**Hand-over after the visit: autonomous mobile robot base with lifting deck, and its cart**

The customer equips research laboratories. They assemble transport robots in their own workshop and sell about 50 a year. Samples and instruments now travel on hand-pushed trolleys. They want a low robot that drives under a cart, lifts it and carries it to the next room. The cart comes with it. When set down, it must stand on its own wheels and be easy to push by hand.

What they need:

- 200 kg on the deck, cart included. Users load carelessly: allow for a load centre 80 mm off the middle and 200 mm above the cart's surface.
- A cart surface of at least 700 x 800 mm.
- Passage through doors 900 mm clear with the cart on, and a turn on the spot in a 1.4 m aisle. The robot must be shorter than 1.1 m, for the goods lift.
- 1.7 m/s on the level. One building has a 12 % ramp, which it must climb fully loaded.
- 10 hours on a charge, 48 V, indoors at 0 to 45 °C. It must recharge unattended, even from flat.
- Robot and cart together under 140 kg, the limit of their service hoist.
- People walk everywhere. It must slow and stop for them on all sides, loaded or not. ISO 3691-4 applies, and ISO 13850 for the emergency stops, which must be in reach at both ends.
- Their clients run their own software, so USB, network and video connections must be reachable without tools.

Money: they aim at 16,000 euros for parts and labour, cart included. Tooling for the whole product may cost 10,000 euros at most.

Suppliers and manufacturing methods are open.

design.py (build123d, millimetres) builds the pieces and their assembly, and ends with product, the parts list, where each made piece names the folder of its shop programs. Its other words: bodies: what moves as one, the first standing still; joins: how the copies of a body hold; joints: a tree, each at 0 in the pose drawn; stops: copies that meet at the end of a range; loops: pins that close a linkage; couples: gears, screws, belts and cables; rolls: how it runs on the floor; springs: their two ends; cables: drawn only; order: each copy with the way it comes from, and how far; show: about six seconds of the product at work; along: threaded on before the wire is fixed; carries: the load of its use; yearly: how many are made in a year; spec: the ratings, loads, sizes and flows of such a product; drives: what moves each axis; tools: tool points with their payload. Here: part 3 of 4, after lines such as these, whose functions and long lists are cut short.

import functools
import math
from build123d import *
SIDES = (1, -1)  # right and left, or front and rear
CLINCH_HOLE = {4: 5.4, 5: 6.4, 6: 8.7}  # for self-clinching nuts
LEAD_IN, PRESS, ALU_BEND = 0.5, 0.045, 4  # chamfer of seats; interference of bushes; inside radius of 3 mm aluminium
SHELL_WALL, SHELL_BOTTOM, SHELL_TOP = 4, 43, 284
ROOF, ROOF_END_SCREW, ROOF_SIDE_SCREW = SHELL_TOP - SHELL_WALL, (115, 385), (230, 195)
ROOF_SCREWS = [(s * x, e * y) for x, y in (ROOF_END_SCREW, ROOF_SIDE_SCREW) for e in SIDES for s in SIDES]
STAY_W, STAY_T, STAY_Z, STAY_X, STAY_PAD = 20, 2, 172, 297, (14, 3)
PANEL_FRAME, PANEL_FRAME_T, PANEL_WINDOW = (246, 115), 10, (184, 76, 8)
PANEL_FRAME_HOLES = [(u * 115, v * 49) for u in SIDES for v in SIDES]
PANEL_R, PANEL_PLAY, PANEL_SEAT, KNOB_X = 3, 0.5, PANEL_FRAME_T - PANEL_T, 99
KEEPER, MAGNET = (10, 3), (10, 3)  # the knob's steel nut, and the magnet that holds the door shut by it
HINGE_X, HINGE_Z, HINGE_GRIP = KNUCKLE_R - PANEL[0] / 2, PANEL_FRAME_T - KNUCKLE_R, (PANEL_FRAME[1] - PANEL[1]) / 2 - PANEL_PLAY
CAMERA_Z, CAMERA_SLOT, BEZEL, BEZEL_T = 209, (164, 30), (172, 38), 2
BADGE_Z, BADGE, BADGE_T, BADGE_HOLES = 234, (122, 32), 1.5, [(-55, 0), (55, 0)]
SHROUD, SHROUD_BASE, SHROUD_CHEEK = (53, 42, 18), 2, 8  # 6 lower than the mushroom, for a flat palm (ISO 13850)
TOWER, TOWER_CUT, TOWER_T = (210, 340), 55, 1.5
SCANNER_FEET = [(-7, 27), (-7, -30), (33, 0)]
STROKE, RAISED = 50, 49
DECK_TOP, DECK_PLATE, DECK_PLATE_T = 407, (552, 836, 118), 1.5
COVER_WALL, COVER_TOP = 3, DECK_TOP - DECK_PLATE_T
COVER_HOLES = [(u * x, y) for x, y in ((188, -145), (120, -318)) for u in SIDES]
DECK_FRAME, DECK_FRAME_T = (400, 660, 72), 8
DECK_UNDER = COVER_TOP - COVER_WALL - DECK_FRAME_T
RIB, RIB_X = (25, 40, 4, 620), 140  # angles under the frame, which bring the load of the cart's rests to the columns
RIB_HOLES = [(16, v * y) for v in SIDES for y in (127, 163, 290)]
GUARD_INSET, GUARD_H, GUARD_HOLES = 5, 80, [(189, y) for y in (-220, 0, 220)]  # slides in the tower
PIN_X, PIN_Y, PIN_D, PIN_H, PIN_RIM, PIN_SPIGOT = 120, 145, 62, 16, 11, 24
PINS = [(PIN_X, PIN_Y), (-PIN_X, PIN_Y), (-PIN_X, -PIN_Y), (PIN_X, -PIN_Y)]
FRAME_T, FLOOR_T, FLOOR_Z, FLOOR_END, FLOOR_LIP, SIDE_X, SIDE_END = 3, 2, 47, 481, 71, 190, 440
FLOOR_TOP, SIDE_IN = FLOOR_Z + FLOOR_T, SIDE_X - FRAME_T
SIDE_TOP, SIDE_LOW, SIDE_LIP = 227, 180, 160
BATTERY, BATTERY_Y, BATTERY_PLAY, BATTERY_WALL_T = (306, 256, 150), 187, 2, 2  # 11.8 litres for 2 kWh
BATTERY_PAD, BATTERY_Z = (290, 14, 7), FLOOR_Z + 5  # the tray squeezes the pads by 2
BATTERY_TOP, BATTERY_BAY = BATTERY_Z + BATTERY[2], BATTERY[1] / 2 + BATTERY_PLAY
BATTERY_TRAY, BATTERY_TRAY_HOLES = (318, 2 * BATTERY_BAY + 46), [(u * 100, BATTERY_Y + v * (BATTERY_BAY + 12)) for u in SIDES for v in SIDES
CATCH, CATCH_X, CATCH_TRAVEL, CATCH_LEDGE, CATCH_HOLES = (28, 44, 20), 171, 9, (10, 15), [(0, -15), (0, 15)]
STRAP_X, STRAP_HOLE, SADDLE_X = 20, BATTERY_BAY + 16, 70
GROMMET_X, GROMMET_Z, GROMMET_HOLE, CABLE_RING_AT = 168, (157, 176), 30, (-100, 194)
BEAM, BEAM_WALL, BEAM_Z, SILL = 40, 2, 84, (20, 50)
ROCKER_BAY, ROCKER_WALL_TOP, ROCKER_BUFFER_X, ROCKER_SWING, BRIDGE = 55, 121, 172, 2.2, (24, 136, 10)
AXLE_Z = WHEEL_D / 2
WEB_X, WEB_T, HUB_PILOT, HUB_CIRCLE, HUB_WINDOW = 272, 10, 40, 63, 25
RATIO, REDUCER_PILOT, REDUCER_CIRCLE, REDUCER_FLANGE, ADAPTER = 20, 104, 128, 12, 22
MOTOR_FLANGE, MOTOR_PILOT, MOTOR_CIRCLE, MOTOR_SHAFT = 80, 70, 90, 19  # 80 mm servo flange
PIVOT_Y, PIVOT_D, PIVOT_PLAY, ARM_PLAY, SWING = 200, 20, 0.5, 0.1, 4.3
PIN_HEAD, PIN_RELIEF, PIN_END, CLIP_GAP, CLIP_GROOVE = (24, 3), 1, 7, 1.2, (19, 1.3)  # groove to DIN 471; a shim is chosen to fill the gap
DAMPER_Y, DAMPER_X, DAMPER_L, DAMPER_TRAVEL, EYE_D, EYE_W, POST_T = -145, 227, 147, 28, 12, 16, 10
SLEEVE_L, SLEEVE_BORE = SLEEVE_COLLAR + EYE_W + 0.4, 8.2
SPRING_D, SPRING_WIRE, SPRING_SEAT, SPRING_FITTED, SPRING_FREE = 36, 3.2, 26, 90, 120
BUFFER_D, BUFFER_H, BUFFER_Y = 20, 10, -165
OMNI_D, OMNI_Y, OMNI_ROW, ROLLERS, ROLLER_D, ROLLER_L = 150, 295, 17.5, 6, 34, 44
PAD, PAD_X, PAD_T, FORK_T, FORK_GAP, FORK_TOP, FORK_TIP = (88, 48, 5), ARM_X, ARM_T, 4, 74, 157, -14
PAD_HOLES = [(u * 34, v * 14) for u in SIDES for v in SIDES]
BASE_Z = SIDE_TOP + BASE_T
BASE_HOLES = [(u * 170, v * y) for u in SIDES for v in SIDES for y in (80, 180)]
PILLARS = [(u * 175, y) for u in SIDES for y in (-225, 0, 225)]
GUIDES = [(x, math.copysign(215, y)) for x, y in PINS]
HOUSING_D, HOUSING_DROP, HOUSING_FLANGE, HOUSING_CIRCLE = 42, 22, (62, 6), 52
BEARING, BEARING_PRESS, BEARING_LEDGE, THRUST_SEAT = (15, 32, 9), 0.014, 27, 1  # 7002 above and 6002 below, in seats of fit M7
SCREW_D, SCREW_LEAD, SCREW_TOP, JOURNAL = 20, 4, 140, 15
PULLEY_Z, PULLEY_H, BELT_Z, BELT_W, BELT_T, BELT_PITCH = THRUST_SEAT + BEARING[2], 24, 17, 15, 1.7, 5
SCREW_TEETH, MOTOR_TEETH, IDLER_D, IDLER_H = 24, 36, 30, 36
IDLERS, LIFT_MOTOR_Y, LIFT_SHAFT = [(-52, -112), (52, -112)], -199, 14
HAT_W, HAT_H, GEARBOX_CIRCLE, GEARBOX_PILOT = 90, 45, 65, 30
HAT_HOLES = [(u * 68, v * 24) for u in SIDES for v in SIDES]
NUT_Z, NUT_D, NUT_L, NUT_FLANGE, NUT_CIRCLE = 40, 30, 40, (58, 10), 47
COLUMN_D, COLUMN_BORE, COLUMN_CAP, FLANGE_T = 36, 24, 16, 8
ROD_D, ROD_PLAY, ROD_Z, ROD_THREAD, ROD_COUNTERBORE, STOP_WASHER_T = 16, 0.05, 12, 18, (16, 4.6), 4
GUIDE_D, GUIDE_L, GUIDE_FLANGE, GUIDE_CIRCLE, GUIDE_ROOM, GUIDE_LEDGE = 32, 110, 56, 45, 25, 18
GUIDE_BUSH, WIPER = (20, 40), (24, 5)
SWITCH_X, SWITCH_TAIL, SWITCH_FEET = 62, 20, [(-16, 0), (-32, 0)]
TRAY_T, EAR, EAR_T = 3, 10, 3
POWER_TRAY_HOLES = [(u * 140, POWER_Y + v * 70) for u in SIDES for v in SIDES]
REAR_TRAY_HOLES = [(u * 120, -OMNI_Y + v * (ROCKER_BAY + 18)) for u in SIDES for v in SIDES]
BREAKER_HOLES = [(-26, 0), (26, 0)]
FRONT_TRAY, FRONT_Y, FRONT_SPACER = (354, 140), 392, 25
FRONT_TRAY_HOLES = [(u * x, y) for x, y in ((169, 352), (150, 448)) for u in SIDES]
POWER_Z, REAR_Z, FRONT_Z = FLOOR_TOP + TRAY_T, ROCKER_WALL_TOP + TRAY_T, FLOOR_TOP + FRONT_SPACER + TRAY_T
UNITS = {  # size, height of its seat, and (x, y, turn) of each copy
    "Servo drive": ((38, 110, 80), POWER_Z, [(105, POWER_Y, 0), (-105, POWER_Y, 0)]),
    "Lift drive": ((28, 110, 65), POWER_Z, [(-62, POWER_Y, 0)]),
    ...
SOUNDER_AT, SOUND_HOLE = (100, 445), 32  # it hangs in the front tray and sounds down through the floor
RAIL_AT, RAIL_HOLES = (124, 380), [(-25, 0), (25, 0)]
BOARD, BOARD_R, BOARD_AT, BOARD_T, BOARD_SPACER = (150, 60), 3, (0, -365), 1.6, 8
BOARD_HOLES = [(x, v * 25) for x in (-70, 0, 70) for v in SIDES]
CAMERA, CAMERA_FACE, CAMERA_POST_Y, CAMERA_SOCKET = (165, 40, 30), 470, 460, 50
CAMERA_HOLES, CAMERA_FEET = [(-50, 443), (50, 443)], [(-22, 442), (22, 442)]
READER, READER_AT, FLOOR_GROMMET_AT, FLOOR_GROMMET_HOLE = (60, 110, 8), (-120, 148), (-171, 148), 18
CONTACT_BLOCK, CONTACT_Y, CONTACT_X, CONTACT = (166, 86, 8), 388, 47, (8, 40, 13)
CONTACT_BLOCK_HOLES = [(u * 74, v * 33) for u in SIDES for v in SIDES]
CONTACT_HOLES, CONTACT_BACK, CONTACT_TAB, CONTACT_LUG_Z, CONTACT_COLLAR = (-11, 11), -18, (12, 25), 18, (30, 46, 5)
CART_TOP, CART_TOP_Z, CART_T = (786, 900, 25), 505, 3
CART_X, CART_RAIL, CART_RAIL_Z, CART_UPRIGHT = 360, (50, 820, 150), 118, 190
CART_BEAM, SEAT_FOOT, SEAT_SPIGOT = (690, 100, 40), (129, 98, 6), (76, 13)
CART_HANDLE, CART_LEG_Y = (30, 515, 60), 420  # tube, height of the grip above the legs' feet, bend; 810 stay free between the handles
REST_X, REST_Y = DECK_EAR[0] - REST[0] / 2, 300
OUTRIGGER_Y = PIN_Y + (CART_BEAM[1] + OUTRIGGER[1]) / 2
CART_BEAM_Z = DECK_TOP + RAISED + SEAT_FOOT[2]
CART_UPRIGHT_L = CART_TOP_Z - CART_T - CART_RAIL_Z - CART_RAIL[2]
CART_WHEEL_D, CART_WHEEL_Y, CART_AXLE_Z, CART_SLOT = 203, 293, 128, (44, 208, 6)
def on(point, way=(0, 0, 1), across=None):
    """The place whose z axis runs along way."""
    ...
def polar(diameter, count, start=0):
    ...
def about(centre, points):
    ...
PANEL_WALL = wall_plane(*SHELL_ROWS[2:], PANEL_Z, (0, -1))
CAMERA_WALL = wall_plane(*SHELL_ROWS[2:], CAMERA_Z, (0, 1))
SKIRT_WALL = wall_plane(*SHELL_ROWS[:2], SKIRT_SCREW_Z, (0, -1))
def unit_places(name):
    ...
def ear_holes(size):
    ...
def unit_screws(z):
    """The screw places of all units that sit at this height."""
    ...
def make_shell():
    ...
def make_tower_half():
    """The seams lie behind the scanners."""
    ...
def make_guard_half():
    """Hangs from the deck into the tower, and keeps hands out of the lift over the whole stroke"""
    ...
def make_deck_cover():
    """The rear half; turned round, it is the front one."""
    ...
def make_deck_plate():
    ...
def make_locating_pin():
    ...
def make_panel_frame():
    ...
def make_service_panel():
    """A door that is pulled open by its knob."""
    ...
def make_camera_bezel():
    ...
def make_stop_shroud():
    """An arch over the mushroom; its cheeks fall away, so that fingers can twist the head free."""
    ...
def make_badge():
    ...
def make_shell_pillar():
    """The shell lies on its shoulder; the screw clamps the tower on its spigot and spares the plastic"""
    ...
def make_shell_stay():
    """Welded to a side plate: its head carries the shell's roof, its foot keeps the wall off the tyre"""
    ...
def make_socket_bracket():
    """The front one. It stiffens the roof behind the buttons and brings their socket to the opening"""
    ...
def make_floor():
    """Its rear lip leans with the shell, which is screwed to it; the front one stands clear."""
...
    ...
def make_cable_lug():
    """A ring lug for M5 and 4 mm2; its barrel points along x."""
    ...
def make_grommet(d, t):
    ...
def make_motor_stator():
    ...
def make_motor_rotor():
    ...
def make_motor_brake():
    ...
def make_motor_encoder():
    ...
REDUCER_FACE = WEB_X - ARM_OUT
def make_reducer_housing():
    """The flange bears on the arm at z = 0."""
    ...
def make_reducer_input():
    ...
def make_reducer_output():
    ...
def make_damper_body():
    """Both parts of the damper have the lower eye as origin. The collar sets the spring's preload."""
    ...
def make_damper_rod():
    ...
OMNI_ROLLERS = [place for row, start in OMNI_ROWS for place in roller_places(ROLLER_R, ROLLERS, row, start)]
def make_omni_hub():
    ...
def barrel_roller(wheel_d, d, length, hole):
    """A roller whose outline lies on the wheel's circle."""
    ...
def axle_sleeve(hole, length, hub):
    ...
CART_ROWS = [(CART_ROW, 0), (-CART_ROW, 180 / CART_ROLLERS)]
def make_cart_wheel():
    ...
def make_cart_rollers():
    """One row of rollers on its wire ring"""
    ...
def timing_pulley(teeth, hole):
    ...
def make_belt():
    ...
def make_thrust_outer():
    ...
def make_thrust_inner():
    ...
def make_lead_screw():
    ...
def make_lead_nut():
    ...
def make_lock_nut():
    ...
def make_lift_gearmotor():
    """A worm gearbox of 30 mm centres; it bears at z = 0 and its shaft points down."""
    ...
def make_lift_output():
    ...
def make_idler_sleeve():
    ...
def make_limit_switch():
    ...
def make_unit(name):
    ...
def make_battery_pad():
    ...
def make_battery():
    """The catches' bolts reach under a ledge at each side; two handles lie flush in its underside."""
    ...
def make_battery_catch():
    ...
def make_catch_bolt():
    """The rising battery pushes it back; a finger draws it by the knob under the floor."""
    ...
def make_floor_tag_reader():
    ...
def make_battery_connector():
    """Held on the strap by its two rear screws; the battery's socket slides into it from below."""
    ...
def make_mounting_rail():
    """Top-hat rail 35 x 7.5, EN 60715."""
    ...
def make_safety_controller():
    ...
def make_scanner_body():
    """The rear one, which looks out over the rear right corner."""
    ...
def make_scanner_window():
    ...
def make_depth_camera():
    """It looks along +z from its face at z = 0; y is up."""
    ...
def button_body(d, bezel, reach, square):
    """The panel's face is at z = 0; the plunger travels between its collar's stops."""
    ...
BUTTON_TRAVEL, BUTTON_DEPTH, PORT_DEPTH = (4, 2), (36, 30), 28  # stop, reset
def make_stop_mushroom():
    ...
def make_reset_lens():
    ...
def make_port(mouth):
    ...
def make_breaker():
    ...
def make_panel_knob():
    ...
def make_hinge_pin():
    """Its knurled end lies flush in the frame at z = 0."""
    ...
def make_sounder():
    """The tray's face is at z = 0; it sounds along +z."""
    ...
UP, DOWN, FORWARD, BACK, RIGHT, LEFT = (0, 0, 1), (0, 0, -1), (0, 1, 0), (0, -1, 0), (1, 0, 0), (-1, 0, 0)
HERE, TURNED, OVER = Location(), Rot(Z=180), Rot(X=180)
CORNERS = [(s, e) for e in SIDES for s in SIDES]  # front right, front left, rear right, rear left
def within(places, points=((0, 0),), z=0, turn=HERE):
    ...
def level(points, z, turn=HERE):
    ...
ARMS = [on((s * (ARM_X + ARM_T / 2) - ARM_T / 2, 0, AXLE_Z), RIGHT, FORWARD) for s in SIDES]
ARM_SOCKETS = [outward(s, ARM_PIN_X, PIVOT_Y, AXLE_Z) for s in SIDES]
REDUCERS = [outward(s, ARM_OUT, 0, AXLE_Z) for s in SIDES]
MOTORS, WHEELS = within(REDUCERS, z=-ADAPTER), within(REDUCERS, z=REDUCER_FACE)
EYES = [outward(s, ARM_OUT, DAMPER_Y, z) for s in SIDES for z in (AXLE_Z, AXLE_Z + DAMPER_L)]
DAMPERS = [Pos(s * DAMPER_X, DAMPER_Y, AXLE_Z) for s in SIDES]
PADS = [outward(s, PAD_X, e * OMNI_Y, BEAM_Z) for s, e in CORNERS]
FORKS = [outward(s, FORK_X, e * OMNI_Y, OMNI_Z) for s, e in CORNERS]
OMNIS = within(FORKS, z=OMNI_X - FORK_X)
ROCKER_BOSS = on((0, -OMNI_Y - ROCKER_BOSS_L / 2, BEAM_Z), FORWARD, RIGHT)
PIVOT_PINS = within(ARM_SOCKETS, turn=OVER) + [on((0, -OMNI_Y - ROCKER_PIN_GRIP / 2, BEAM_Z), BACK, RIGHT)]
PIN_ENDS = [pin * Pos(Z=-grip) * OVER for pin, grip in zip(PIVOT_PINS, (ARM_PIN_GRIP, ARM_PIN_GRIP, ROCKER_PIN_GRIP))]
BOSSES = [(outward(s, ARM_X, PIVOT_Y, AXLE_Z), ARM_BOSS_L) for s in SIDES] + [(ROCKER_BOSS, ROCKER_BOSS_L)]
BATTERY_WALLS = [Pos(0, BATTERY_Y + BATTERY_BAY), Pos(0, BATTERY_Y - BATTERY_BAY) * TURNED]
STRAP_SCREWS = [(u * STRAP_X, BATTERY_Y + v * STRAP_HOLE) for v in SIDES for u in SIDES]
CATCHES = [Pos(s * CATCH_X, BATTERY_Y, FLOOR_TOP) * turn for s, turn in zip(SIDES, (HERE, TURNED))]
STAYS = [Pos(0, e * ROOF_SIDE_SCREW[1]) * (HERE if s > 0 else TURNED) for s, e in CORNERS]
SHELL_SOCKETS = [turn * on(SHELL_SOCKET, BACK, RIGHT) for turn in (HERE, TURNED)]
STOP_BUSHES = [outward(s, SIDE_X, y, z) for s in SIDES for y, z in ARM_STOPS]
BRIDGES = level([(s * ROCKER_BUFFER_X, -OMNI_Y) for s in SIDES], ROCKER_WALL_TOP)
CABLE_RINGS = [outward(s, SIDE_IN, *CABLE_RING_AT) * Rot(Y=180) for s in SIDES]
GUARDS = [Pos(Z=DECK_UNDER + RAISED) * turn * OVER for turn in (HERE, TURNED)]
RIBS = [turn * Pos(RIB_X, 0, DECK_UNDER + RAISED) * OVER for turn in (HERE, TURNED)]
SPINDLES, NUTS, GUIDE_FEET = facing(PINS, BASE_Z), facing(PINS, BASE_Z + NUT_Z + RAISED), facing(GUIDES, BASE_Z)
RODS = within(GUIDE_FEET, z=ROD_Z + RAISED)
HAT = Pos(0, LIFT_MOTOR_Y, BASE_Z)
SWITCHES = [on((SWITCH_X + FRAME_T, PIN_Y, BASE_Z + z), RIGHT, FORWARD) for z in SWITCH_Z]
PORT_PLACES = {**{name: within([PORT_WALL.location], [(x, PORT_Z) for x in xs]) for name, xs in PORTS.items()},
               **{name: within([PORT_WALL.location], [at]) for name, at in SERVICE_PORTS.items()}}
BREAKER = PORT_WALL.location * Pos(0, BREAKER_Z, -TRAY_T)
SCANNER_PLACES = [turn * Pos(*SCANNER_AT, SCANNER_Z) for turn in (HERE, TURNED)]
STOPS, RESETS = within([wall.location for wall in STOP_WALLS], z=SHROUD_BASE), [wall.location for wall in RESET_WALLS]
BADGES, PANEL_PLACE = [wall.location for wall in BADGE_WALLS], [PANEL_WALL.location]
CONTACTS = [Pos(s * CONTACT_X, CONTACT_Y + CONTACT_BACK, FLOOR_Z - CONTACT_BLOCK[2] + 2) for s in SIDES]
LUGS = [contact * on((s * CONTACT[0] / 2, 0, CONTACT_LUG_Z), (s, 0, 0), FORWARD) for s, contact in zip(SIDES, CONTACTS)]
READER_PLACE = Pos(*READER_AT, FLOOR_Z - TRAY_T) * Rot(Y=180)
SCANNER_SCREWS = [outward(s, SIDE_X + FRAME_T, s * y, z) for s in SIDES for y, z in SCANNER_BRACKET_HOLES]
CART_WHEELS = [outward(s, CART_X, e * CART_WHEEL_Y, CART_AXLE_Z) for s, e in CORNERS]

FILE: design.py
CLINCHED = [  # a sheet piece, a thread, and the places of the nuts that are pressed into it
    ("Floor-1", 5, level(POWER_TRAY_HOLES + FRONT_TRAY_HOLES, FLOOR_Z, OVER) + level(BATTERY_TRAY_HOLES, FLOOR_TOP) + within([SKIRT_WALL.location], z=-SHELL_WALL - FLOOR_T, turn=OVER)),
    ("Floor-1", 4, level(about((0, CONTACT_Y), CONTACT_BLOCK_HOLES), FLOOR_TOP)),
    *[(f"{hand} side plate-1", 6, level(BASE_HOLES[4 * k:4 * k + 4], SIDE_TOP - FRAME_T, OVER)) for k, hand in enumerate(("Right", "Left"))],
    *[(f"{hand} side plate-1", 5, within(SCANNER_SCREWS[2 * k:2 * k + 2], z=-2 * FRAME_T, turn=OVER)) for k, hand in enumerate(("Right", "Left"))],
    *[(wall, 5, level(STRAP_SCREWS[2 * k:2 * k + 2], BATTERY_TOP - BATTERY_WALL_T, OVER)) for k, wall in enumerate(("Front wall-1", "Battery wall-1"))],
    *[(f"Rocker wall-{k + 1}", 5, level(REAR_TRAY_HOLES[k::2], ROCKER_WALL_TOP - FRAME_T, OVER)) for k in range(2)],
    *[(tray, 4, within(unit_screws(z), z=-EAR_T - TRAY_T, turn=OVER)) for tray, z in (("Power tray-1", POWER_Z), ("Rear tray-1", REAR_Z), ("Front tray-1", FRONT_Z))],
    ("Front tray-1", 4, level(about(RAIL_AT, RAIL_HOLES), FRONT_Z - TRAY_T, OVER)),
    ("Camera bracket-1", 4, level(CAMERA_FEET, FRONT_Z + TRAY_T)),
    ("Battery tray-1", 4, level(about(READER_AT, ear_holes(READER)), FLOOR_Z)),
    ("Battery wall-1", 4, within(unit_screws(BATTERY_TOP), z=-EAR_T - BATTERY_WALL_T, turn=OVER)),
    *[(f"Socket bracket-{k + 1}", 4, level(ROOF_SCREWS[2 * k:2 * k + 2], ROOF - TRAY_T, OVER)) for k in range(2)],
    *[(f"Shell stay-{k + 1}", 4, level([at], ROOF - STAY_T, OVER)) for k, at in enumerate(ROOF_SCREWS[4:])],
]

AT = {
    "Floor": [HERE], "Right side plate": [HERE], "Left side plate": [HERE],
    "Front wall": BATTERY_WALLS[:1], "Battery wall": BATTERY_WALLS[1:],
    "Rocker wall": [Pos(0, -OMNI_Y + ROCKER_BAY), Pos(0, -OMNI_Y - ROCKER_BAY) * TURNED],
    "Sill": level([(s * (SIDE_IN - SILL[0] / 2), BATTERY_Y) for s in SIDES], AXLE_Z), "Arm socket": ARM_SOCKETS,
    "Rocker lug": [on((0, -OMNI_Y + v * ROCKER_BAY, BEAM_Z), (0, v, 0)) for v in SIDES],
    "Shell stay": STAYS, "Stay pad": [stay * on((STAY_X, 0, STAY_Z - 12), RIGHT, FORWARD) for stay in STAYS],
    "Damper post": within(EYES[1::2], z=-POST_T),
    "Buffer bridge": BRIDGES,
    **{f"Clinch nut M{d}": [place for _, size, places in CLINCHED if size == d for place in places] for d in CLINCH_HOLE},
    "Cable ring": CABLE_RINGS, "Cable ring screw, nylon patch": within(CABLE_RINGS, z=-FRAME_T, turn=OVER),
    "Grommet": [wall * on((s * GROMMET_X, 0, z), FORWARD) for wall, z in zip(BATTERY_WALLS, GROMMET_Z) for s in SIDES],
    "Floor grommet": level([FLOOR_GROMMET_AT], FLOOR_Z),
    "Rubber buffer": within(BRIDGES, turn=OVER),
    "Arm stop": STOP_BUSHES, "Arm stop screw": within(STOP_BUSHES, z=BUFFER_H), "Arm stop nut": within(STOP_BUSHES, z=-FRAME_T, turn=OVER),

    "Rocker tube": [Pos(0, -OMNI_Y, BEAM_Z)], "Rocker boss": [ROCKER_BOSS], "Rocker pin": PIVOT_PINS[2:], "Fork pad": PADS[2:],
    "Pivot bush": [end for boss, length in BOSSES for end in (boss * OVER, boss * Pos(Z=length))],
    "Pin shim": PIN_ENDS, "Circlip": within(PIN_ENDS, z=CLIP_GAP + 0.05),
    "Wheel fork": FORKS, "Omni wheel": OMNIS, "Omni wheel sleeve": OMNIS,
    "Omni roller": [omni * roller for omni in OMNIS for roller in OMNI_ROLLERS],
    "Axle bolt, thread lock": within(FORKS, z=FORK_GAP + 2 * FORK_T), "Fork screw, thread lock": within(PADS, PAD_HOLES, PAD_T + FORK_T),

    "Swing arm": ARMS, "Arm boss": [boss for boss, _ in BOSSES[:2]], "Arm pin": PIVOT_PINS[:2],
    "Reducer housing": REDUCERS, "Reducer input": REDUCERS, "Reducer output": REDUCERS,
    "Reducer screw, thread lock": within(REDUCERS, polar(REDUCER_CIRCLE, 6), REDUCER_FLANGE),
    "Motor stator": MOTORS, "Motor rotor": MOTORS, "Motor brake": MOTORS, "Motor encoder": MOTORS,
    "Motor screw, thread lock": within(MOTORS, polar(MOTOR_CIRCLE, 4, 45), -10, OVER),
    "Wheel hub": WHEELS, "Tyre": WHEELS, "Wheel screw, thread lock": within(WHEELS, polar(HUB_CIRCLE, 6), WEB_T),
    "Damper body": DAMPERS, "Damper rod": DAMPERS, "Suspension spring": within(DAMPERS, z=SPRING_SEAT),
    "Damper sleeve": EYES, "Damper washer": within(EYES, z=SLEEVE_L), "Damper screw, thread lock": within(EYES, z=SLEEVE_L + 1.6),

    "Contact block": [Pos(0, CONTACT_Y, FLOOR_Z)], "Charging contact": CONTACTS,
    "Contact spring washer": within(CONTACTS, [(0, y) for y in CONTACT_HOLES], CONTACT_BLOCK[2] - 2),
    "Contact screw, thread lock": within(CONTACTS, [(0, y) for y in CONTACT_HOLES], CONTACT_BLOCK[2] - 1),
    "Cable lug": LUGS, "Terminal washer": within(LUGS, z=1), "Terminal screw": within(LUGS, z=2.2),
    "Contact block screw, thread lock": level(about((0, CONTACT_Y), CONTACT_BLOCK_HOLES), FLOOR_Z - CONTACT_BLOCK[2], OVER),
    "Floor tag reader": [READER_PLACE], "Reader screw, nylon patch": within([READER_PLACE], ear_holes(READER), EAR_T),
    "Battery pad": level([(0, BATTERY_Y + s * (BATTERY[1] - BATTERY_PAD[1]) / 2) for s in SIDES], FLOOR_Z),
    "Battery": [Pos(0, BATTERY_Y, BATTERY_Z)], "Battery strap": [Pos(0, BATTERY_Y, BATTERY_TOP)],
    "Battery connector": [Pos(0, BATTERY_Y, BATTERY_TOP + BATTERY_WALL_T)],
    "Battery catch": CATCHES, "Battery catch bolt": CATCHES, "Catch screw, nylon patch": within(CATCHES, CATCH_HOLES, -FLOOR_T, OVER),
    "Cable saddle": level([(SADDLE_X, BATTERY_Y)], BATTERY_TOP + BATTERY_WALL_T), "Fuse screw, nylon patch": unit_screws(BATTERY_TOP),
    "Strap screw, thread lock": level(STRAP_SCREWS[:2], BATTERY_TOP + BATTERY_WALL_T) + level(STRAP_SCREWS[2:], BATTERY_TOP + BATTERY_WALL_T + EAR_T),
    "Battery tray": [HERE], "Battery tray screw, nylon patch": level(BATTERY_TRAY_HOLES, FLOOR_Z - TRAY_T, OVER),
    "Power tray": [HERE], "Rear tray": [HERE], "Front tray": [HERE],
    **{name: unit_places(name) for name in UNITS},
    "Power unit screw, thread lock": unit_screws(POWER_Z), "Converter screw, thread lock": unit_screws(REAR_Z), "Computer screw, nylon patch": unit_screws(FRONT_Z), "Sensor screw, nylon patch": unit_screws(BASE_Z),
    "Tray screw, thread lock": level(POWER_TRAY_HOLES, POWER_Z) + level(REAR_TRAY_HOLES, REAR_Z) + level(FRONT_TRAY_HOLES, FRONT_Z),
    "Tray spacer": level(FRONT_TRAY_HOLES, FLOOR_TOP),
    "Board spacer": level(about(BOARD_AT, BOARD_HOLES), REAR_Z), "Distribution board": level([BOARD_AT], REAR_Z + BOARD_SPACER),
    "Board screw": level(about(BOARD_AT, BOARD_HOLES), REAR_Z + BOARD_SPACER + BOARD_T),
    **PORT_PLACES, "Port nut": within(sum(PORT_PLACES.values(), []), z=-TRAY_T, turn=OVER),
    "Main breaker": [BREAKER], "Breaker screw": within([BREAKER], BREAKER_HOLES, TRAY_T),
    "Mounting rail": level([RAIL_AT], FRONT_Z), "Rail screw, nylon patch": level(about(RAIL_AT, RAIL_HOLES), FRONT_Z + 1), "Safety controller": level([RAIL_AT], FRONT_Z),
    "Sounder": level([SOUNDER_AT], FRONT_Z - TRAY_T, OVER), "Sounder nut": level([SOUNDER_AT], FRONT_Z),
    "Camera bracket": [HERE], "Depth camera": [on((0, CAMERA_FACE, CAMERA_Z), FORWARD, LEFT)],
    "Camera screw, nylon patch": level(CAMERA_HOLES, CAMERA_Z - CAMERA[2] / 2 - TRAY_T, OVER), "Camera bracket screw, thread lock": level(CAMERA_FEET, FRONT_Z - TRAY_T, OVER),
    "Scanner bracket": [HERE, TURNED], "Safety scanner": SCANNER_PLACES, "Safety scanner window": SCANNER_PLACES,
    "Scanner screw, thread lock": within(SCANNER_PLACES, SCANNER_FEET, -FRAME_T, OVER),
    "Scanner bracket screw, thread lock": SCANNER_SCREWS,

    "Lift base": [Pos(Z=BASE_Z)], "Lift base screw": level(BASE_HOLES, BASE_Z),
    "Bearing housing": SPINDLES, "Housing screw": within(SPINDLES, polar(HOUSING_CIRCLE, 3, 90), HOUSING_FLANGE[1]),
    "Radial bearing outer ring": within(SPINDLES, z=-HOUSING_DROP), "Radial bearing inner ring": within(SPINDLES, z=-HOUSING_DROP),
    "Thrust bearing": within(SPINDLES, z=THRUST_SEAT), "Thrust bearing shaft ring": within(SPINDLES, z=THRUST_SEAT),
    "Lead screw": SPINDLES, "Screw pulley": SPINDLES, "Lock nut": within(SPINDLES, z=-HOUSING_DROP, turn=OVER),
    "Lead nut": NUTS, "Lift column": within(NUTS, z=NUT_FLANGE[1]),
    "Column screw, thread lock": within(NUTS, polar(NUT_CIRCLE, 3, 90), NUT_FLANGE[1] + FLANGE_T),
    "Guide housing": GUIDE_FEET, "Guide screw": within(GUIDE_FEET, polar(GUIDE_CIRCLE, 3, 90), FLANGE_T),
    "Guide bush": within(GUIDE_FEET, z=GUIDE_L - WIPER[1] - GUIDE_BUSH[1]), "Rod wiper": within(GUIDE_FEET, z=GUIDE_L - WIPER[1]),
    "Guide rod": RODS, "Stop washer": within(RODS, turn=OVER), "Stop screw, thread lock": within(RODS, z=-STOP_WASHER_T, turn=OVER),
    "Motor bracket": [HAT], "Motor bracket screw, thread lock": within([HAT], HAT_HOLES, FRAME_T + 1.6), "Motor bracket washer": within([HAT], HAT_HOLES, FRAME_T),
    "Lift gearmotor": within([HAT], z=HAT_H), "Lift gearmotor shaft": within([HAT], z=HAT_H),
    "Gearmotor screw, thread lock": within([HAT], polar(GEARBOX_CIRCLE, 4, 45), HAT_H - FRAME_T, OVER),
    "Motor pulley": [HAT], "Pulley washer": within([HAT], z=PULLEY_Z, turn=OVER), "Pulley screw, thread lock": within([HAT], z=PULLEY_Z - 1.5, turn=OVER),
    "Idler": level(IDLERS, BASE_Z), "Idler sleeve": level(IDLERS, BASE_Z), "Idler screw, thread lock": level(IDLERS, BASE_Z + IDLER_H), "Lift belt": [Pos(Z=BASE_Z)],
    "Switch bracket": [Pos(SWITCH_X, PIN_Y, BASE_Z)], "Switch bracket screw, thread lock": level(about((SWITCH_X, PIN_Y), SWITCH_FEET), BASE_Z + FRAME_T),
    "Limit switch": SWITCHES, "Switch nut": within(SWITCHES, z=-FRAME_T, turn=OVER),
    "Shell pillar": level(PILLARS, BASE_Z), "Pillar screw, nylon patch": level(PILLARS, SIDE_TOP, OVER),

    "Shell": [HERE], "Tower half": [Pos(Z=SHELL_TOP) * turn for turn in (HERE, TURNED)], "Shell screw, nylon patch": level(PILLARS, SHELL_TOP + TOWER_T),
    "Skirt washer": [SKIRT_WALL.location], "Skirt screw, nylon patch": within([SKIRT_WALL.location], z=1.2),
    "Roof screw, nylon patch": level(ROOF_SCREWS, SHELL_TOP),
    "Socket bracket": [HERE, TURNED], "Shell socket": SHELL_SOCKETS, "Shell socket nut": within(SHELL_SOCKETS, z=-TRAY_T, turn=OVER),
    "Panel frame": PANEL_PLACE, "Panel frame screw": within(PANEL_PLACE, PANEL_FRAME_HOLES, PANEL_FRAME_T),
    "Panel frame nut": within(PANEL_PLACE, PANEL_FRAME_HOLES, -SHELL_WALL, OVER),
    "Service panel": within(PANEL_PLACE, z=PANEL_SEAT), "Panel knob": within(PANEL_PLACE, [(KNOB_X, 0)], PANEL_FRAME_T),
    "Panel keeper": within(PANEL_PLACE, [(KNOB_X, 0)], PANEL_SEAT, OVER), "Panel magnet": within(PANEL_PLACE, [(KNOB_X, 0)], PANEL_SEAT - KEEPER[1] - MAGNET[1]),
    "Hinge pin": [PANEL_WALL.location * on((HINGE_X, v * PANEL_FRAME[1] / 2, HINGE_Z), (0, v, 0)) for v in SIDES],
    "Camera bezel": [CAMERA_WALL.location],
    "Badge": BADGES, "Badge screw": within(BADGES, BADGE_HOLES, BADGE_T), "Badge nut": within(BADGES, BADGE_HOLES, -SHELL_WALL, OVER),
    "Stop shroud": within(STOPS, z=-SHROUD_BASE), "Stop button": STOPS, "Stop button mushroom": STOPS,
    "Stop button nut": within(STOPS, z=-SHROUD_BASE - SHELL_WALL, turn=OVER),
    "Reset button": RESETS, "Reset button lens": RESETS, "Reset button nut": within(RESETS, z=-SHELL_WALL, turn=OVER),

    "Deck frame": [Pos(Z=DECK_UNDER + RAISED)], "Rod screw, thread lock": level(GUIDES, DECK_UNDER + DECK_FRAME_T - ROD_COUNTERBORE[1] + RAISED),
    "Deck rib": RIBS, "Rib screw, thread lock": within(RIBS, RIB_HOLES, RIB[2]),
    "Guard half": GUARDS, "Guard screw, thread lock": within(GUARDS, GUARD_HOLES, TOWER_T),
    "Deck cover": [Pos(Z=RAISED), Pos(Z=RAISED) * TURNED],
    "Cover screw, nylon patch": level([(s * x, s * y) for s in SIDES for x, y in COVER_HOLES], COVER_TOP + RAISED),
    "Deck plate": [Pos(Z=COVER_TOP + RAISED)], "Locating pin": level(PINS, DECK_TOP + RAISED), "Pin screw, thread lock": level(PINS, DECK_TOP + PIN_H + RAISED),

    "Cart top": [Pos(Z=CART_TOP_Z)], "Cart beam": level([(0, e * PIN_Y) for e in SIDES], CART_BEAM_Z + CART_BEAM[2] / 2),
    "Cart seat": [Pos(x, y, DECK_TOP + RAISED) * (HERE if x > 0 else TURNED) for x, y in PINS],
    "Cart outrigger": [Pos(s * RIB_X, e * OUTRIGGER_Y, CART_BEAM_Z + CART_BEAM[2] / 2) * (HERE if e > 0 else TURNED) for s, e in CORNERS],
    "Cart handle": level([(0, e * CART_LEG_Y) for e in SIDES], CART_BEAM_Z),
    "Cart rest": level([(s * x, e * y) for x, y in ((RIB_X, REST_Y), (REST_X, PIN_Y)) for s, e in CORNERS], DECK_TOP + RAISED),
    "Cart upright": level([(s * CART_X, 0) for s in SIDES], CART_TOP_Z - CART_T - CART_UPRIGHT_L / 2),
    "Cart rail": level([(s * CART_X, 0) for s in SIDES], CART_RAIL_Z + CART_RAIL[2] / 2),
    "Cart omni wheel": CART_WHEELS, "Cart wheel sleeve": CART_WHEELS,
    "Cart wheel rollers": [wheel * Pos(Z=row) * Rot(Z=start) for wheel in CART_WHEELS for row, start in CART_ROWS],

    "Cart axle bolt": within(CART_WHEELS, z=CART_RAIL[0] / 2), "Cart axle nut": within(CART_WHEELS, z=-CART_RAIL[0] / 2, turn=OVER),
}


def put(name, piece):
    return [place * piece for place in AT[name]]


if __name__ == "__main__":
    assembly = Compound(children=[
        *put("Floor", make_floor()),  # Floor
        *put("Right side plate", make_right_side_plate()),  # Right side plate
        *put("Left side plate", make_left_side_plate()),  # Left side plate
        *put("Front wall", make_front_wall()),  # Front wall
        *put("Battery wall", make_battery_wall()),  # Battery wall
        *put("Rocker wall", make_rocker_wall()),  # Rocker wall
        *put("Sill", make_sill()),  # Sill
        *put("Arm socket", make_arm_socket()),  # Arm socket
        *put("Rocker lug", make_rocker_lug()),  # Rocker lug
        *put("Shell stay", make_shell_stay()),  # Shell stay
        *put("Stay pad", make_stay_pad()),  # Stay pad
        *put("Fork pad", make_fork_pad()),  # Fork pad
        *put("Damper post", make_damper_post()),  # Damper post
        *put("Buffer bridge", make_buffer_bridge()),  # Buffer bridge
        *put("Clinch nut M4", clinch_nut(4, 7.9, 2)),  # Clinch nut M4
        *put("Clinch nut M5", clinch_nut(5, 8.7, 2)),  # Clinch nut M5
        *put("Clinch nut M6", clinch_nut(6, 11, 4)),  # Clinch nut M6
        *put("Cable ring", make_cable_ring()),  # Cable ring
        *put("Cable ring screw, nylon patch", button_screw(4, 8)),  # Cable ring screw, nylon patch
        *put("Grommet", make_grommet(GROMMET_HOLE, BATTERY_WALL_T)),  # Grommet
        *put("Floor grommet", make_grommet(FLOOR_GROMMET_HOLE, FLOOR_T)),  # Floor grommet
        *put("Rubber buffer", make_buffer()),  # Rubber buffer
        *put("Arm stop", ring(8.2, BUFFER_D, 0, BUFFER_H)),  # Arm stop
        *put("Arm stop screw", button_screw(8, 25)),  # Arm stop screw
        *put("Arm stop nut", nut(8, 6.8, 2.4)),  # Arm stop nut
        *put("Rocker tube", make_rocker_tube()),  # Rocker tube
        *put("Rocker boss", make_rocker_boss()),  # Rocker boss
        *put("Rocker pin", make_rocker_pin()),  # Rocker pin
        *put("Pivot bush", make_pivot_bush()),  # Pivot bush
        *put("Pin shim", ring(PIVOT_D + 0.1, 28, 0, 1)),  # Pin shim
        *put("Circlip", make_circlip()),  # Circlip
        *put("Wheel fork", make_wheel_fork()),  # Wheel fork
        *put("Omni wheel", make_omni_hub()),  # Omni wheel
        *put("Omni wheel sleeve", axle_sleeve(10.2, FORK_GAP, 62)),  # Omni wheel sleeve
        *put("Omni roller", barrel_roller(OMNI_D, ROLLER_D, ROLLER_L, 6.1)),  # Omni roller
        *put("Axle bolt, thread lock", cap_screw(10, 90)),  # Axle bolt, thread lock
        *put("Fork screw, thread lock", button_screw(6, 12)),  # Fork screw, thread lock
        *put("Swing arm", make_swing_arm()),  # Swing arm
        *put("Arm boss", make_arm_boss()),  # Arm boss
        *put("Arm pin", make_arm_pin()),  # Arm pin
        *put("Reducer housing", make_reducer_housing()),  # Reducer housing
        *put("Reducer input", make_reducer_input()),  # Reducer input
        *put("Reducer output", make_reducer_output()),  # Reducer output
        *put("Reducer screw, thread lock", cap_screw(8, 20)),  # Reducer screw, thread lock
        *put("Motor stator", make_motor_stator()),  # Motor stator
        *put("Motor rotor", make_motor_rotor()),  # Motor rotor
        *put("Motor brake", make_motor_brake()),  # Motor brake
        *put("Motor encoder", make_motor_encoder()),  # Motor encoder
        *put("Motor screw, thread lock", cap_screw(6, 20)),  # Motor screw, thread lock
        *put("Wheel hub", make_wheel_hub()),  # Wheel hub
        *put("Tyre", make_tyre()),  # Tyre
        *put("Wheel screw, thread lock", cap_screw(8, 20)),  # Wheel screw, thread lock
        *put("Damper body", make_damper_body()),  # Damper body
        *put("Damper rod", make_damper_rod()),  # Damper rod
        *put("Suspension spring", make_suspension_spring()),  # Suspension spring
        *put("Damper sleeve", make_damper_sleeve()),  # Damper sleeve
        *put("Damper washer", ring(8.4, 16, 0, 1.6)),  # Damper washer
        *put("Damper screw, thread lock", cap_screw(8, 45)),  # Damper screw, thread lock
        *put("Contact block", make_contact_block()),  # Contact block
        *put("Charging contact", make_charging_contact()),  # Charging contact
        *put("Contact spring washer", ring(4.3, 9, 0, 1)),  # Contact spring washer
        *put("Contact screw, thread lock", cap_screw(4, 16)),  # Contact screw, thread lock
        *put("Cable lug", make_cable_lug()),  # Cable lug
        *put("Terminal washer", ring(5.3, 11, 0, 1.2)),  # Terminal washer
        *put("Terminal screw", cap_screw(5, 10)),  # Terminal screw
        *put("Contact block screw, thread lock", button_screw(4, 12)),  # Contact block screw, thread lock
        *put("Floor tag reader", make_floor_tag_reader()),  # Floor tag reader
        *put("Reader screw, nylon patch", button_screw(4, 8)),  # Reader screw, nylon patch
        *put("Battery pad", make_battery_pad()),  # Battery pad
        *put("Battery", make_battery()),  # Battery
        *put("Battery strap", make_battery_strap()),  # Battery strap
        *put("Battery connector", make_battery_connector()),  # Battery connector
        *put("Battery catch", make_battery_catch()),  # Battery catch
        *put("Battery catch bolt", make_catch_bolt()),  # Battery catch bolt
        *put("Catch screw, nylon patch", button_screw(4, 10)),  # Catch screw, nylon patch
        *put("Cable saddle", make_cable_saddle()),  # Cable saddle
        *put("Strap screw, thread lock", cap_screw(5, 10)),  # Strap screw, thread lock
        *put("Battery tray", make_battery_tray()),  # Battery tray
        *put("Battery tray screw, nylon patch", button_screw(5, 8)),  # Battery tray screw, nylon patch
        *put("Power tray", make_power_tray()),  # Power tray
        *put("Rear tray", make_rear_tray()),  # Rear tray
        *put("Front tray", make_front_tray()),  # Front tray
        *put("Servo drive", make_unit("Servo drive")),  # Servo drive
        *put("Lift drive", make_unit("Lift drive")),  # Lift drive
        *put("Contactor", make_unit("Contactor")),  # Contactor
        *put("Main fuse", make_unit("Main fuse")),  # Main fuse
        *put("Fuse screw, nylon patch", cap_screw(4, 8)),  # Fuse screw, nylon patch
        *put("Charge fuse", make_unit("Charge fuse")),  # Charge fuse
        *put("Precharge relay", make_unit("Precharge relay")),  # Precharge relay
        *put("Charge relay", make_unit("Charge relay")),  # Charge relay
        *put("Power block", make_unit("Power block")),  # Power block
        *put("Converter 24 V", make_unit("Converter 24 V")),  # Converter 24 V
        *put("Converter 12 V", make_unit("Converter 12 V")),  # Converter 12 V
        *put("Converter 5 V", make_unit("Converter 5 V")),  # Converter 5 V
        *put("Computer", make_unit("Computer")),  # Computer
        *put("Router", make_unit("Router")),  # Router
        *put("Inertial sensor", make_unit("Inertial sensor")),  # Inertial sensor
        *put("Power unit screw, thread lock", cap_screw(4, 10)),  # Power unit screw, thread lock
        *put("Converter screw, thread lock", cap_screw(4, 10)),  # Converter screw, thread lock
        *put("Computer screw, nylon patch", cap_screw(4, 10)),  # Computer screw, nylon patch
        *put("Sensor screw, nylon patch", cap_screw(4, 8)),  # Sensor screw, nylon patch
        *put("Tray screw, thread lock", cap_screw(5, 8)),  # Tray screw, thread lock
        *put("Tray spacer", spacer(5, FRONT_SPACER, 6)),  # Tray spacer
        *put("Board spacer", spacer(3, BOARD_SPACER, 5)),  # Board spacer
        *put("Distribution board", make_distribution_board()),  # Distribution board
        *put("Board screw", button_screw(3, 6)),  # Board screw
        *put("USB port", make_port((13, 6))),  # USB port
        *put("Video port", make_port((15, 5.5))),  # Video port
        *put("Ethernet port", make_port((12, 11))),  # Ethernet port
        *put("Charge socket", make_port((14, 10))),  # Charge socket
        *put("Brake release", make_port((2.5, 9))),  # Brake release
        *put("Port nut", ring_nut(22)),  # Port nut
        *put("Main breaker", make_breaker()),  # Main breaker
        *put("Breaker screw", button_screw(3, 8)),  # Breaker screw
        *put("Mounting rail", make_mounting_rail()),  # Mounting rail
        *put("Rail screw, nylon patch", button_screw(4, 8)),  # Rail screw, nylon patch
        *put("Safety controller", make_safety_controller()),  # Safety controller
        *put("Sounder", make_sounder()),  # Sounder
        *put("Sounder nut", ring_nut(22)),  # Sounder nut
        *put("Camera bracket", make_camera_bracket()),  # Camera bracket
        *put("Depth camera", make_depth_camera()),  # Depth camera
        *put("Camera screw, nylon patch", cap_screw(4, 8)),  # Camera screw, nylon patch
        *put("Camera bracket screw, thread lock", cap_screw(4, 10)),  # Camera bracket screw, thread lock
        *put("Scanner bracket", make_scanner_bracket()),  # Scanner bracket
        *put("Safety scanner", make_scanner_body()),  # Safety scanner
        *put("Safety scanner window", make_scanner_window()),  # Safety scanner window
        *put("Scanner screw, thread lock", cap_screw(5, 10)),  # Scanner screw, thread lock
        *put("Scanner bracket screw, thread lock", cap_screw(5, 10)),  # Scanner bracket screw, thread lock
        *put("Lift base", make_lift_base()),  # Lift base
        *put("Lift base screw", cap_screw(6, 16)),  # Lift base screw
        *put("Bearing housing", make_bearing_housing()),  # Bearing housing
        *put("Housing screw", cap_screw(5, 16)),  # Housing screw
        *put("Radial bearing outer ring", ring(20.5, BEARING[1], 0, BEARING[2])),  # Radial bearing outer ring
        *put("Radial bearing inner ring", ring(BEARING[0], 20.4, 0, BEARING[2])),  # Radial bearing inner ring
        *put("Thrust bearing", make_thrust_outer()),  # Thrust bearing
        *put("Thrust bearing shaft ring", make_thrust_inner()),  # Thrust bearing shaft ring
        *put("Lead screw", make_lead_screw()),  # Lead screw
        *put("Screw pulley", timing_pulley(SCREW_TEETH, JOURNAL)),  # Screw pulley
        *put("Lock nut", make_lock_nut()),  # Lock nut
        *put("Lead nut", make_lead_nut()),  # Lead nut
        *put("Lift column", make_lift_column()),  # Lift column
        *put("Column screw, thread lock", cap_screw(5, 16)),  # Column screw, thread lock
        *put("Guide housing", make_guide_housing()),  # Guide housing
        *put("Guide screw", cap_screw(5, 16)),  # Guide screw
        *put("Guide bush", ring(ROD_D, GUIDE_BUSH[0] + PRESS, 0, GUIDE_BUSH[1])),  # Guide bush
        *put("Rod wiper", ring(ROD_D, WIPER[0] + PRESS, 0, WIPER[1])),  # Rod wiper
        *put("Guide rod", make_guide_rod()),  # Guide rod
        *put("Stop washer", ring(8.4, 23, 0, STOP_WASHER_T)),  # Stop washer
        *put("Stop screw, thread lock", cap_screw(8, 20)),  # Stop screw, thread lock
        *put("Motor bracket", make_motor_bracket()),  # Motor bracket
        *put("Motor bracket screw, thread lock", cap_screw(6, 12)),  # Motor bracket screw, thread lock
        *put("Motor bracket washer", ring(6.4, 12, 0, 1.6)),  # Motor bracket washer
        *put("Lift gearmotor", make_lift_gearmotor()),  # Lift gearmotor
        *put("Lift gearmotor shaft", make_lift_output()),  # Lift gearmotor shaft
        *put("Gearmotor screw, thread lock", cap_screw(6, 12)),  # Gearmotor screw, thread lock
        *put("Motor pulley", timing_pulley(MOTOR_TEETH, LIFT_SHAFT)),  # Motor pulley
        *put("Pulley washer", ring(5.3, 20, 0, 1.5)),  # Pulley washer
        *put("Pulley screw, thread lock", cap_screw(5, 10)),  # Pulley screw, thread lock
        *put("Idler", ring(12.1, IDLER_D, 14.1, IDLER_H - 1.6)),  # Idler
        *put("Idler sleeve", make_idler_sleeve()),  # Idler sleeve
        *put("Idler screw, thread lock", cap_screw(8, 45)),  # Idler screw, thread lock
        *put("Lift belt", make_belt()),  # Lift belt
        *put("Switch bracket", make_switch_bracket()),  # Switch bracket
        *put("Switch bracket screw, thread lock", cap_screw(5, 10)),  # Switch bracket screw, thread lock
        *put("Limit switch", make_limit_switch()),  # Limit switch
        *put("Switch nut", ring_nut(12)),  # Switch nut
        *put("Shell pillar", make_shell_pillar()),  # Shell pillar
        *put("Pillar screw, nylon patch", sunk_screw(5, 20)),  # Pillar screw, nylon patch
        *put("Shell", make_shell()),  # Shell
        *put("Tower half", make_tower_half()),  # Tower half
        *put("Shell screw, nylon patch", button_screw(5, 12)),  # Shell screw, nylon patch
        *put("Roof screw, nylon patch", sunk_screw(4, 10)),  # Roof screw, nylon patch
        *put("Socket bracket", make_socket_bracket()),  # Socket bracket
        *put("Shell socket", make_port((12, 12))),  # Shell socket
        *put("Shell socket nut", ring_nut(22)),  # Shell socket nut
        *put("Skirt washer", ring(5.3, 15, 0, 1.2)),  # Skirt washer
        *put("Skirt screw, nylon patch", button_screw(5, 10)),  # Skirt screw, nylon patch
        *put("Panel frame", make_panel_frame()),  # Panel frame
        *put("Panel frame screw", button_screw(4, 20)),  # Panel frame screw
        *put("Panel frame nut", nut(4, 3.2, 1.8)),  # Panel frame nut
        *put("Panel magnet", round_part((0, 0), (MAGNET[0], 0), MAGNET, (0, MAGNET[1]))),  # Panel magnet
        *put("Service panel", make_service_panel()),  # Service panel
        *put("Hinge pin", make_hinge_pin()),  # Hinge pin
        *put("Panel knob", make_panel_knob()),  # Panel knob
        *put("Panel keeper", ring(4, KEEPER[0], 0, KEEPER[1])),  # Panel keeper
        *put("Camera bezel", make_camera_bezel()),  # Camera bezel
        *put("Badge", make_badge()),  # Badge
        *put("Badge screw", button_screw(3, 10)),  # Badge screw
        *put("Badge nut", nut(3, 2.4, 1.6)),  # Badge nut
        *put("Stop shroud", make_stop_shroud()),  # Stop shroud
        *put("Stop button", button_body(22, 29, BUTTON_DEPTH[0], False)),  # Stop button
        *put("Stop button mushroom", make_stop_mushroom()),  # Stop button mushroom
        *put("Stop button nut", ring_nut(22)),  # Stop button nut
        *put("Reset button", button_body(16, 21, BUTTON_DEPTH[1], True)),  # Reset button
        *put("Reset button lens", make_reset_lens()),  # Reset button lens
        *put("Reset button nut", ring_nut(16)),  # Reset button nut
        *put("Deck frame", make_deck_frame()),  # Deck frame
        *put("Rod screw, thread lock", button_screw(8, 16)),  # Rod screw, thread lock
        *put("Deck rib", make_deck_rib()),  # Deck rib
        *put("Rib screw, thread lock", cap_screw(5, 10)),  # Rib screw, thread lock
        *put("Guard half", make_guard_half()),  # Guard half
        *put("Guard screw, thread lock", button_screw(4, 8)),  # Guard screw, thread lock
        *put("Deck cover", make_deck_cover()),  # Deck cover
        *put("Cover screw, nylon patch", sunk_screw(3, 10)),  # Cover screw, nylon patch
        *put("Deck plate", make_deck_plate()),  # Deck plate
        *put("Locating pin", make_locating_pin()),  # Locating pin
        *put("Pin screw, thread lock", sunk_screw(8, 45)),  # Pin screw, thread lock
        *put("Cart top", make_cart_top()),  # Cart top
        *put("Cart beam", make_cart_beam()),  # Cart beam
        *put("Cart seat", make_cart_seat()),  # Cart seat
        *put("Cart outrigger", make_cart_outrigger()),  # Cart outrigger
        *put("Cart handle", make_cart_handle()),  # Cart handle
        *put("Cart rest", make_cart_rest()),  # Cart rest
        *put("Cart upright", make_cart_upright()),  # Cart upright
        *put("Cart rail", make_cart_rail()),  # Cart rail
        *put("Cart omni wheel", make_cart_wheel()),  # Cart omni wheel
        *put("Cart wheel sleeve", axle_sleeve(8.2, CART_SLOT[0] - 0.1, 36)),  # Cart wheel sleeve
        *put("Cart wheel rollers", make_cart_rollers()),  # Cart wheel rollers
        *put("Cart axle bolt", button_screw(8, 60)),  # Cart axle bolt
        *put("Cart axle nut", nut(8, 6.8, 2.4)),  # Cart axle nut
    ])


# ---------------------------------------------------------------- pieces

STEEL, SHEET, BAR, PROFILE = "mild steel S235", "aluminium 5052-H32", "aluminium 6061-T6", "aluminium 6063-T6"
FRAME_PAINT, CART_PAINT, WHITE_PAINT, WHITE = "#2e3034 paint", "#968f93 paint", "#f1f1f6 paint", "#f1f1f6 plastic"
BLACK, YELLOW, RUBBER = "black paint", "#e8c21a plastic", "black rubber"
OMNI = "omni wheel 150 x 70, 120 kg, two rows of polyurethane rollers, on two sealed ball bearings"
CART_WHEEL = "dual omni wheel 203 x 40, 80 kg, on ball bearings"
SERVO = "brushless servo motor 48 V 1000 W, 3.2 N m at 3000 rpm, with 24 V spring brake 4 N m and two-channel 1000-line safety encoder"
REDUCER = "two-stage planetary wheel gearbox 20:1, 150 N m, 5 kN wheel load, sealed"
DAMPER = f"coil-over damper 175 x 56, spring 3 N/mm of free length {SPRING_FREE}, preload collar"
GEARMOTOR = "brushless motor 48 V 200 W with encoder and self-locking 50:1 worm gear, 17 N m at 60 rpm"
LEAD_SCREW = "trapezoidal lead screw Tr20x4 with machined end and bronze flange nut"
THRUST_BEARING = "sealed angular contact ball bearing 7002, 15 x 32 x 9"
IDLER = "belt idler 30 x 20 on ball bearings"
SCANNER = "safety laser scanner 270 degrees, 24 V 8 W"
STOP = "emergency stop button 22 mm, latching, two NC contacts"
RESET = "lit square push button 16 mm, 24 V"
BATTERY_CATCH = "spring bolt latch 28 x 44 with finger knob, 500 N, spring 10 N"
PORT_THREAD = [{"male": True, "d": 22, "pitch": 1, "from": (0, 0, 0), "to": (0, 0, -14)}]
PITCH = {3: 0.5, 4: 0.7, 5: 0.8, 6: 1, 8: 1.25}


def made(name, material, finish, **more):
    return {name: {"folder": name.lower().replace(" ", "_"), "material": material, "finish": finish, **more}}


def bought(name, material, finish, grams, threads=(), **more):
    return {"bought": name, "material": material, "finish": finish, "grams": grams, **({"threads": threads} if threads else {}), **more}


def thread(d, start, end, male=False, pitch=None):
    return {"male": male, "d": d, "pitch": pitch or PITCH[d], "from": start, "to": end}


def tapped(d, points, z0, z1):
    return [thread(d, (x, y, z0), (x, y, z1)) for x, y in points]


def spacer_threads(d, length, stud):
    return [thread(d, (0, 0, 0), (0, 0, -stud), True), thread(d, (0, 0, length), (0, 0, length - min(3 * d, length - 1)))]


PIECES = {
    **made("Floor", STEEL, FRAME_PAINT),
    **made("Right side plate", STEEL, FRAME_PAINT),
    **made("Left side plate", STEEL, FRAME_PAINT),
    **made("Front wall", STEEL, FRAME_PAINT),
    **made("Battery wall", STEEL, FRAME_PAINT),
    **made("Rocker wall", STEEL, FRAME_PAINT),
    **made("Sill", STEEL, FRAME_PAINT),
    **made("Arm socket", STEEL, FRAME_PAINT),
    **made("Rocker lug", STEEL, FRAME_PAINT),
    **made("Shell stay", STEEL, FRAME_PAINT),
    "Stay pad": bought("self-adhesive rubber pad 14 x 14 x 3", "rubber EPDM", RUBBER, 1),
    **made("Fork pad", STEEL, FRAME_PAINT),
    **made("Damper post", STEEL, FRAME_PAINT),
    **made("Buffer bridge", STEEL, FRAME_PAINT),
    "Clinch nut M4": {"bought": "CLINCH M4"},
    "Clinch nut M5": {"bought": "CLINCH M5"},
    "Clinch nut M6": {"bought": "CLINCH M6"},
    "Cable ring": bought("cable ring 41 x 50 with M4 insert", "PA6", "black plastic", 9, tapped(4, [(0, 0)], 0, 6)),
    "Cable ring screw, nylon patch": {"bought": "ISO7380 M4x8"},
    "Grommet": bought("rubber grommet 30 x 26", "rubber EPDM", RUBBER, 3),
    "Floor grommet": bought("rubber grommet 18 x 14", "rubber EPDM", RUBBER, 1),
    "Rubber buffer": bought("rubber buffer 20 x 10 with M6 stud", "rubber NR", RUBBER, 10, [thread(6, (0, 0, 0), (0, 0, -BRIDGE[2]), True)]),
    "Arm stop": bought("rubber buffer bush 8 x 20 x 10 on a steel sleeve", "rubber NR", RUBBER, 8),
    "Arm stop screw": {"bought": "ISO7380 M8x25"},
    "Arm stop nut": {"bought": "ISO7040 M8"},
    **made("Rocker tube", STEEL, FRAME_PAINT),
    **made("Rocker boss", STEEL, FRAME_PAINT),
    **made("Rocker pin", "steel C45", "steel"),
    "Pivot bush": bought("self-lubricating flanged bronze bush 20 x 23 x 21.5, bore D8 before fitting", "sintered bronze", "bronze", 22),
    "Pin shim": bought("shim ring DIN 988 20 x 28 x 1", "spring steel", "steel", 2),
    "Circlip": bought("circlip DIN 471 20 x 1.2", "spring steel", "blackened steel", 2, flexible=True),
    **made("Wheel fork", STEEL, FRAME_PAINT),
    "Omni wheel": bought(OMNI, "aluminium 6061-T6", "aluminium", 620),
    "Omni wheel sleeve": bought(OMNI, "steel C45", "steel", 90),
    "Omni roller": bought(OMNI, "TPU", "#26262a plastic", 40),
    "Axle bolt, thread lock": {"bought": "ISO4762 M10x90"},
    "Fork screw, thread lock": {"bought": "ISO7380 M6x12"},
    **made("Swing arm", STEEL, FRAME_PAINT),
    **made("Arm boss", STEEL, FRAME_PAINT),
    **made("Arm pin", "steel C45", "steel"),
    "Reducer housing": bought(REDUCER, "aluminium 6061-T6", "#4a4d52 paint", 1900, tapped(6, polar(MOTOR_CIRCLE, 4, 45), -ADAPTER, 14 - ADAPTER)),
    "Reducer input": bought(REDUCER, "alloy steel 42CrMo4", "steel", 250),
    "Reducer output": bought(REDUCER, "alloy steel 42CrMo4", "steel", 1350, tapped(8, polar(HUB_CIRCLE, 6), REDUCER_FACE, REDUCER_FACE - 16)),
    "Reducer screw, thread lock": {"bought": "ISO4762 M8x20"},
    "Motor stator": bought(SERVO, "aluminium 6061-T6", BLACK, 1900),
    "Motor rotor": bought(SERVO, "steel C45", "steel", 850),
    "Motor brake": bought(SERVO, "mild steel S235", "zinc steel", 550),
    "Motor encoder": bought(SERVO, "ABS", "#b02a22 plastic", 100),
    "Motor screw, thread lock": {"bought": "ISO4762 M6x20"},
    **made("Wheel hub", BAR, "aluminium"),
    **made("Tyre", "TPU", "#26262a plastic"),
    "Wheel screw, thread lock": {"bought": "ISO4762 M8x20"},
    "Damper body": bought(DAMPER, "aluminium 6061-T6", BLACK, 130),
    "Damper rod": bought(DAMPER, "steel C45", "chrome", 90),
    "Suspension spring": bought(DAMPER, "spring steel", "#c0281e paint", 78),
    **made("Damper sleeve", "free-cutting steel 11SMnPb30", "zinc steel"),
    "Damper washer": {"bought": "ISO7089 M8"},
    "Damper screw, thread lock": {"bought": "ISO4762 M8x45"},
    **made("Contact block", "PA12", "black plastic"),
    **made("Charging contact", "copper", "nickel"),
    "Contact spring washer": bought("conical spring washer DIN 6796 M4", "spring steel", "zinc steel", 0.4),
    "Contact screw, thread lock": {"bought": "ISO4762 M4x16"},
    "Cable lug": bought("tinned ring lug M5, 4 mm2", "copper", "tin", 2),
    "Terminal washer": bought("conical spring washer DIN 6796 M5", "spring steel", "zinc steel", 0.7),
    "Terminal screw": {"bought": "ISO4762 M5x10"},
    "Contact block screw, thread lock": {"bought": "ISO7380 M4x12"},
    "Floor tag reader": bought("RFID floor tag reader, USB, with M8 socket", "ABS", "black plastic", 90),
    "Reader screw, nylon patch": {"bought": "ISO7380 M4x8"},
    "Battery pad": bought("self-adhesive cellular rubber strip 14 x 7", "EPDM foam", RUBBER, 5),
    "Battery": bought("LiFePO4 battery 48 V 40 Ah with management board on CAN, thermistor and blind-mate socket", "steel DC01", "#2a4f8f paint", 18000),
    **made("Battery strap", STEEL, FRAME_PAINT),
    "Battery connector": bought("floating blind-mate battery connector 80 A with signal contacts", "PBT-GF30 V0", "#8a8f96 plastic", 110),
    "Battery catch": bought(BATTERY_CATCH, "aluminium A380", "aluminium", 45, tapped(4, CATCH_HOLES, 0, 10)),
    "Battery catch bolt": bought(BATTERY_CATCH, "steel C45", "zinc steel", 36),
    "Catch screw, nylon patch": {"bought": "ISO7380 M4x10"},
    "Cable saddle": bought("self-adhesive flat cable clamp 58 x 17", "PA6", "black plastic", 6),
    "Strap screw, thread lock": {"bought": "ISO4762 M5x10"},
    **made("Battery tray", SHEET, "aluminium"),
    "Battery tray screw, nylon patch": {"bought": "ISO7380 M5x8"},
    **made("Power tray", SHEET, "aluminium"),
    **made("Rear tray", SHEET, "aluminium"),
    **made("Front tray", SHEET, "aluminium"),
    "Servo drive": bought("servo drive 48 V 30 A, 60 A peak, separate 24 V logic inlet, CAN, safe torque off, quick stop, safety encoder outlet", "aluminium 6061-T6", BLACK, 420),
    "Lift drive": bought("brushless motor drive 48 V 10 A, separate 24 V logic inlet, CAN, safe torque off", "aluminium 6061-T6", BLACK, 250),
    "Contactor": bought("DC contactor 48 V 100 A, 24 V coil with suppressor, mirror contact", "PBT-GF30 V0", "#d8d4c8 plastic", 190),
    "Main fuse": bought("fuse 80 A 58 V in holder with two outlets", "PBT-GF30 V0", "black plastic", 50),
    "Fuse screw, nylon patch": {"bought": "ISO4762 M4x8"},
    "Charge fuse": bought("two fuses 30 A 58 V in a two-pole holder", "PBT-GF30 V0", "black plastic", 40),
    "Precharge relay": bought("precharge relay 60 V with fuse and 47 ohm 50 W resistor, 24 V coil", "PBT-GF30 V0", "black plastic", 60),
    "Charge relay": bought("charge relay 60 V 40 A with signal contact; two inlets with ideal diodes feed its coil", "PBT-GF30 V0", "black plastic", 60),
    "Power block": bought("three-pole distribution block 100 A with fused outlets", "PA6-GF30 V0", "#8a8f96 plastic", 150),
    "Converter 24 V": bought("fused DC converter 48 V to 24 V 150 W", "aluminium 6061-T6", "aluminium", 220),
    "Converter 12 V": bought("fused DC converter 48 V to 12 V 100 W", "aluminium 6061-T6", "aluminium", 200),
    "Converter 5 V": bought("fused DC converter 48 V to 5 V 25 W", "aluminium 6061-T6", "aluminium", 100),
    "Computer": bought("fanless embedded computer 12 V 45 W, 8 GB, 120 GB, CAN", "aluminium 6061-T6", "#3a3d42 paint", 900),
    "Router": bought("802.11n router 5 V 5 W", "ABS", "#e0e0e0 plastic", 110),
    "Inertial sensor": bought("inertial sensor, USB", "ABS", "#d06a1e plastic", 25),
    "Power unit screw, thread lock": {"bought": "ISO4762 M4x10"},
    "Converter screw, thread lock": {"bought": "ISO4762 M4x10"},
    "Computer screw, nylon patch": {"bought": "ISO4762 M4x10"},
    "Sensor screw, nylon patch": {"bought": "ISO4762 M4x8"},
    "Tray screw, thread lock": {"bought": "ISO4762 M5x8"},
    "Tray spacer": bought("hexagon spacer M5 x 25", "free-cutting steel 11SMnPb30", "zinc steel", 9, spacer_threads(5, FRONT_SPACER, 6)),
    "Board spacer": bought("hexagon spacer M3 x 8", "brass C360", "brass", 2, spacer_threads(3, BOARD_SPACER, 5)),
    **made("Distribution board", "FR4", "green plastic"),
    "Board screw": {"bought": "ISO7380 M3x6"},
    "USB port": bought("USB A panel feed-through M22", "PA6", "black plastic", 20, PORT_THREAD),
    "Video port": bought("HDMI panel feed-through M22", "PA6", "black plastic", 20, PORT_THREAD),
    "Ethernet port": bought("RJ45 panel feed-through M22", "PA6", "black plastic", 20, PORT_THREAD),
    "Charge socket": bought("keyed two-pole charge socket 60 V 15 A, M22", "PA6", "black plastic", 25, PORT_THREAD),
    "Brake release": bought("key switch M22, 24 V", "PA6", "black plastic", 30, PORT_THREAD),
    "Port nut": bought("panel nut M22 x 1", "PA6", "black plastic", 2, [thread(22, (0, 0, 0), (0, 0, 4), pitch=1)]),
    "Main breaker": bought("main switch and circuit breaker 80 V DC 60 A", "PBT-GF30 V0", "black plastic", 110, tapped(3, BREAKER_HOLES, 0, -7)),
    "Breaker screw": {"bought": "ISO7380 M3x8"},
    "Mounting rail": bought("top-hat rail 35 x 7.5", "galvanised steel DX51D", "zinc steel", 25),
    "Rail screw, nylon patch": {"bought": "ISO7380 M4x8"},
    "Safety controller": bought("two-channel safety controller 24 V 6 W with speed monitor, 2 A safe output, 0.1 A signal outputs, Ethernet and rail clamp", "PC-ABS V0", YELLOW, 420),
    "Sounder": bought("piezo warning sounder M22, 24 V 0.5 W, 90 dB at 1 m", "PA6", "black plastic", 20, PORT_THREAD),
    "Sounder nut": bought("panel nut M22 x 1", "PA6", "black plastic", 2, [thread(22, (0, 0, 0), (0, 0, 4), pitch=1)]),
    **made("Camera bracket", SHEET, "aluminium"),
    "Depth camera": bought("depth camera, USB 2.5 W", "ABS", "black plastic", 300, [thread(4, (x, -15, y - CAMERA_FACE), (x, -7, y - CAMERA_FACE)) for x, y in CAMERA_HOLES]),
    "Camera screw, nylon patch": {"bought": "ISO4762 M4x8"},
    "Camera bracket screw, thread lock": {"bought": "ISO4762 M4x10"},
    **made("Scanner bracket", STEEL, FRAME_PAINT),
    "Safety scanner": bought(SCANNER, "aluminium A380", YELLOW, 950, tapped(5, SCANNER_FEET, 0, 10)),
    "Safety scanner window": bought(SCANNER, "PC", "#1c1e26 plastic", 250),
    "Scanner screw, thread lock": {"bought": "ISO4762 M5x10"},
    "Scanner bracket screw, thread lock": {"bought": "ISO4762 M5x10"},
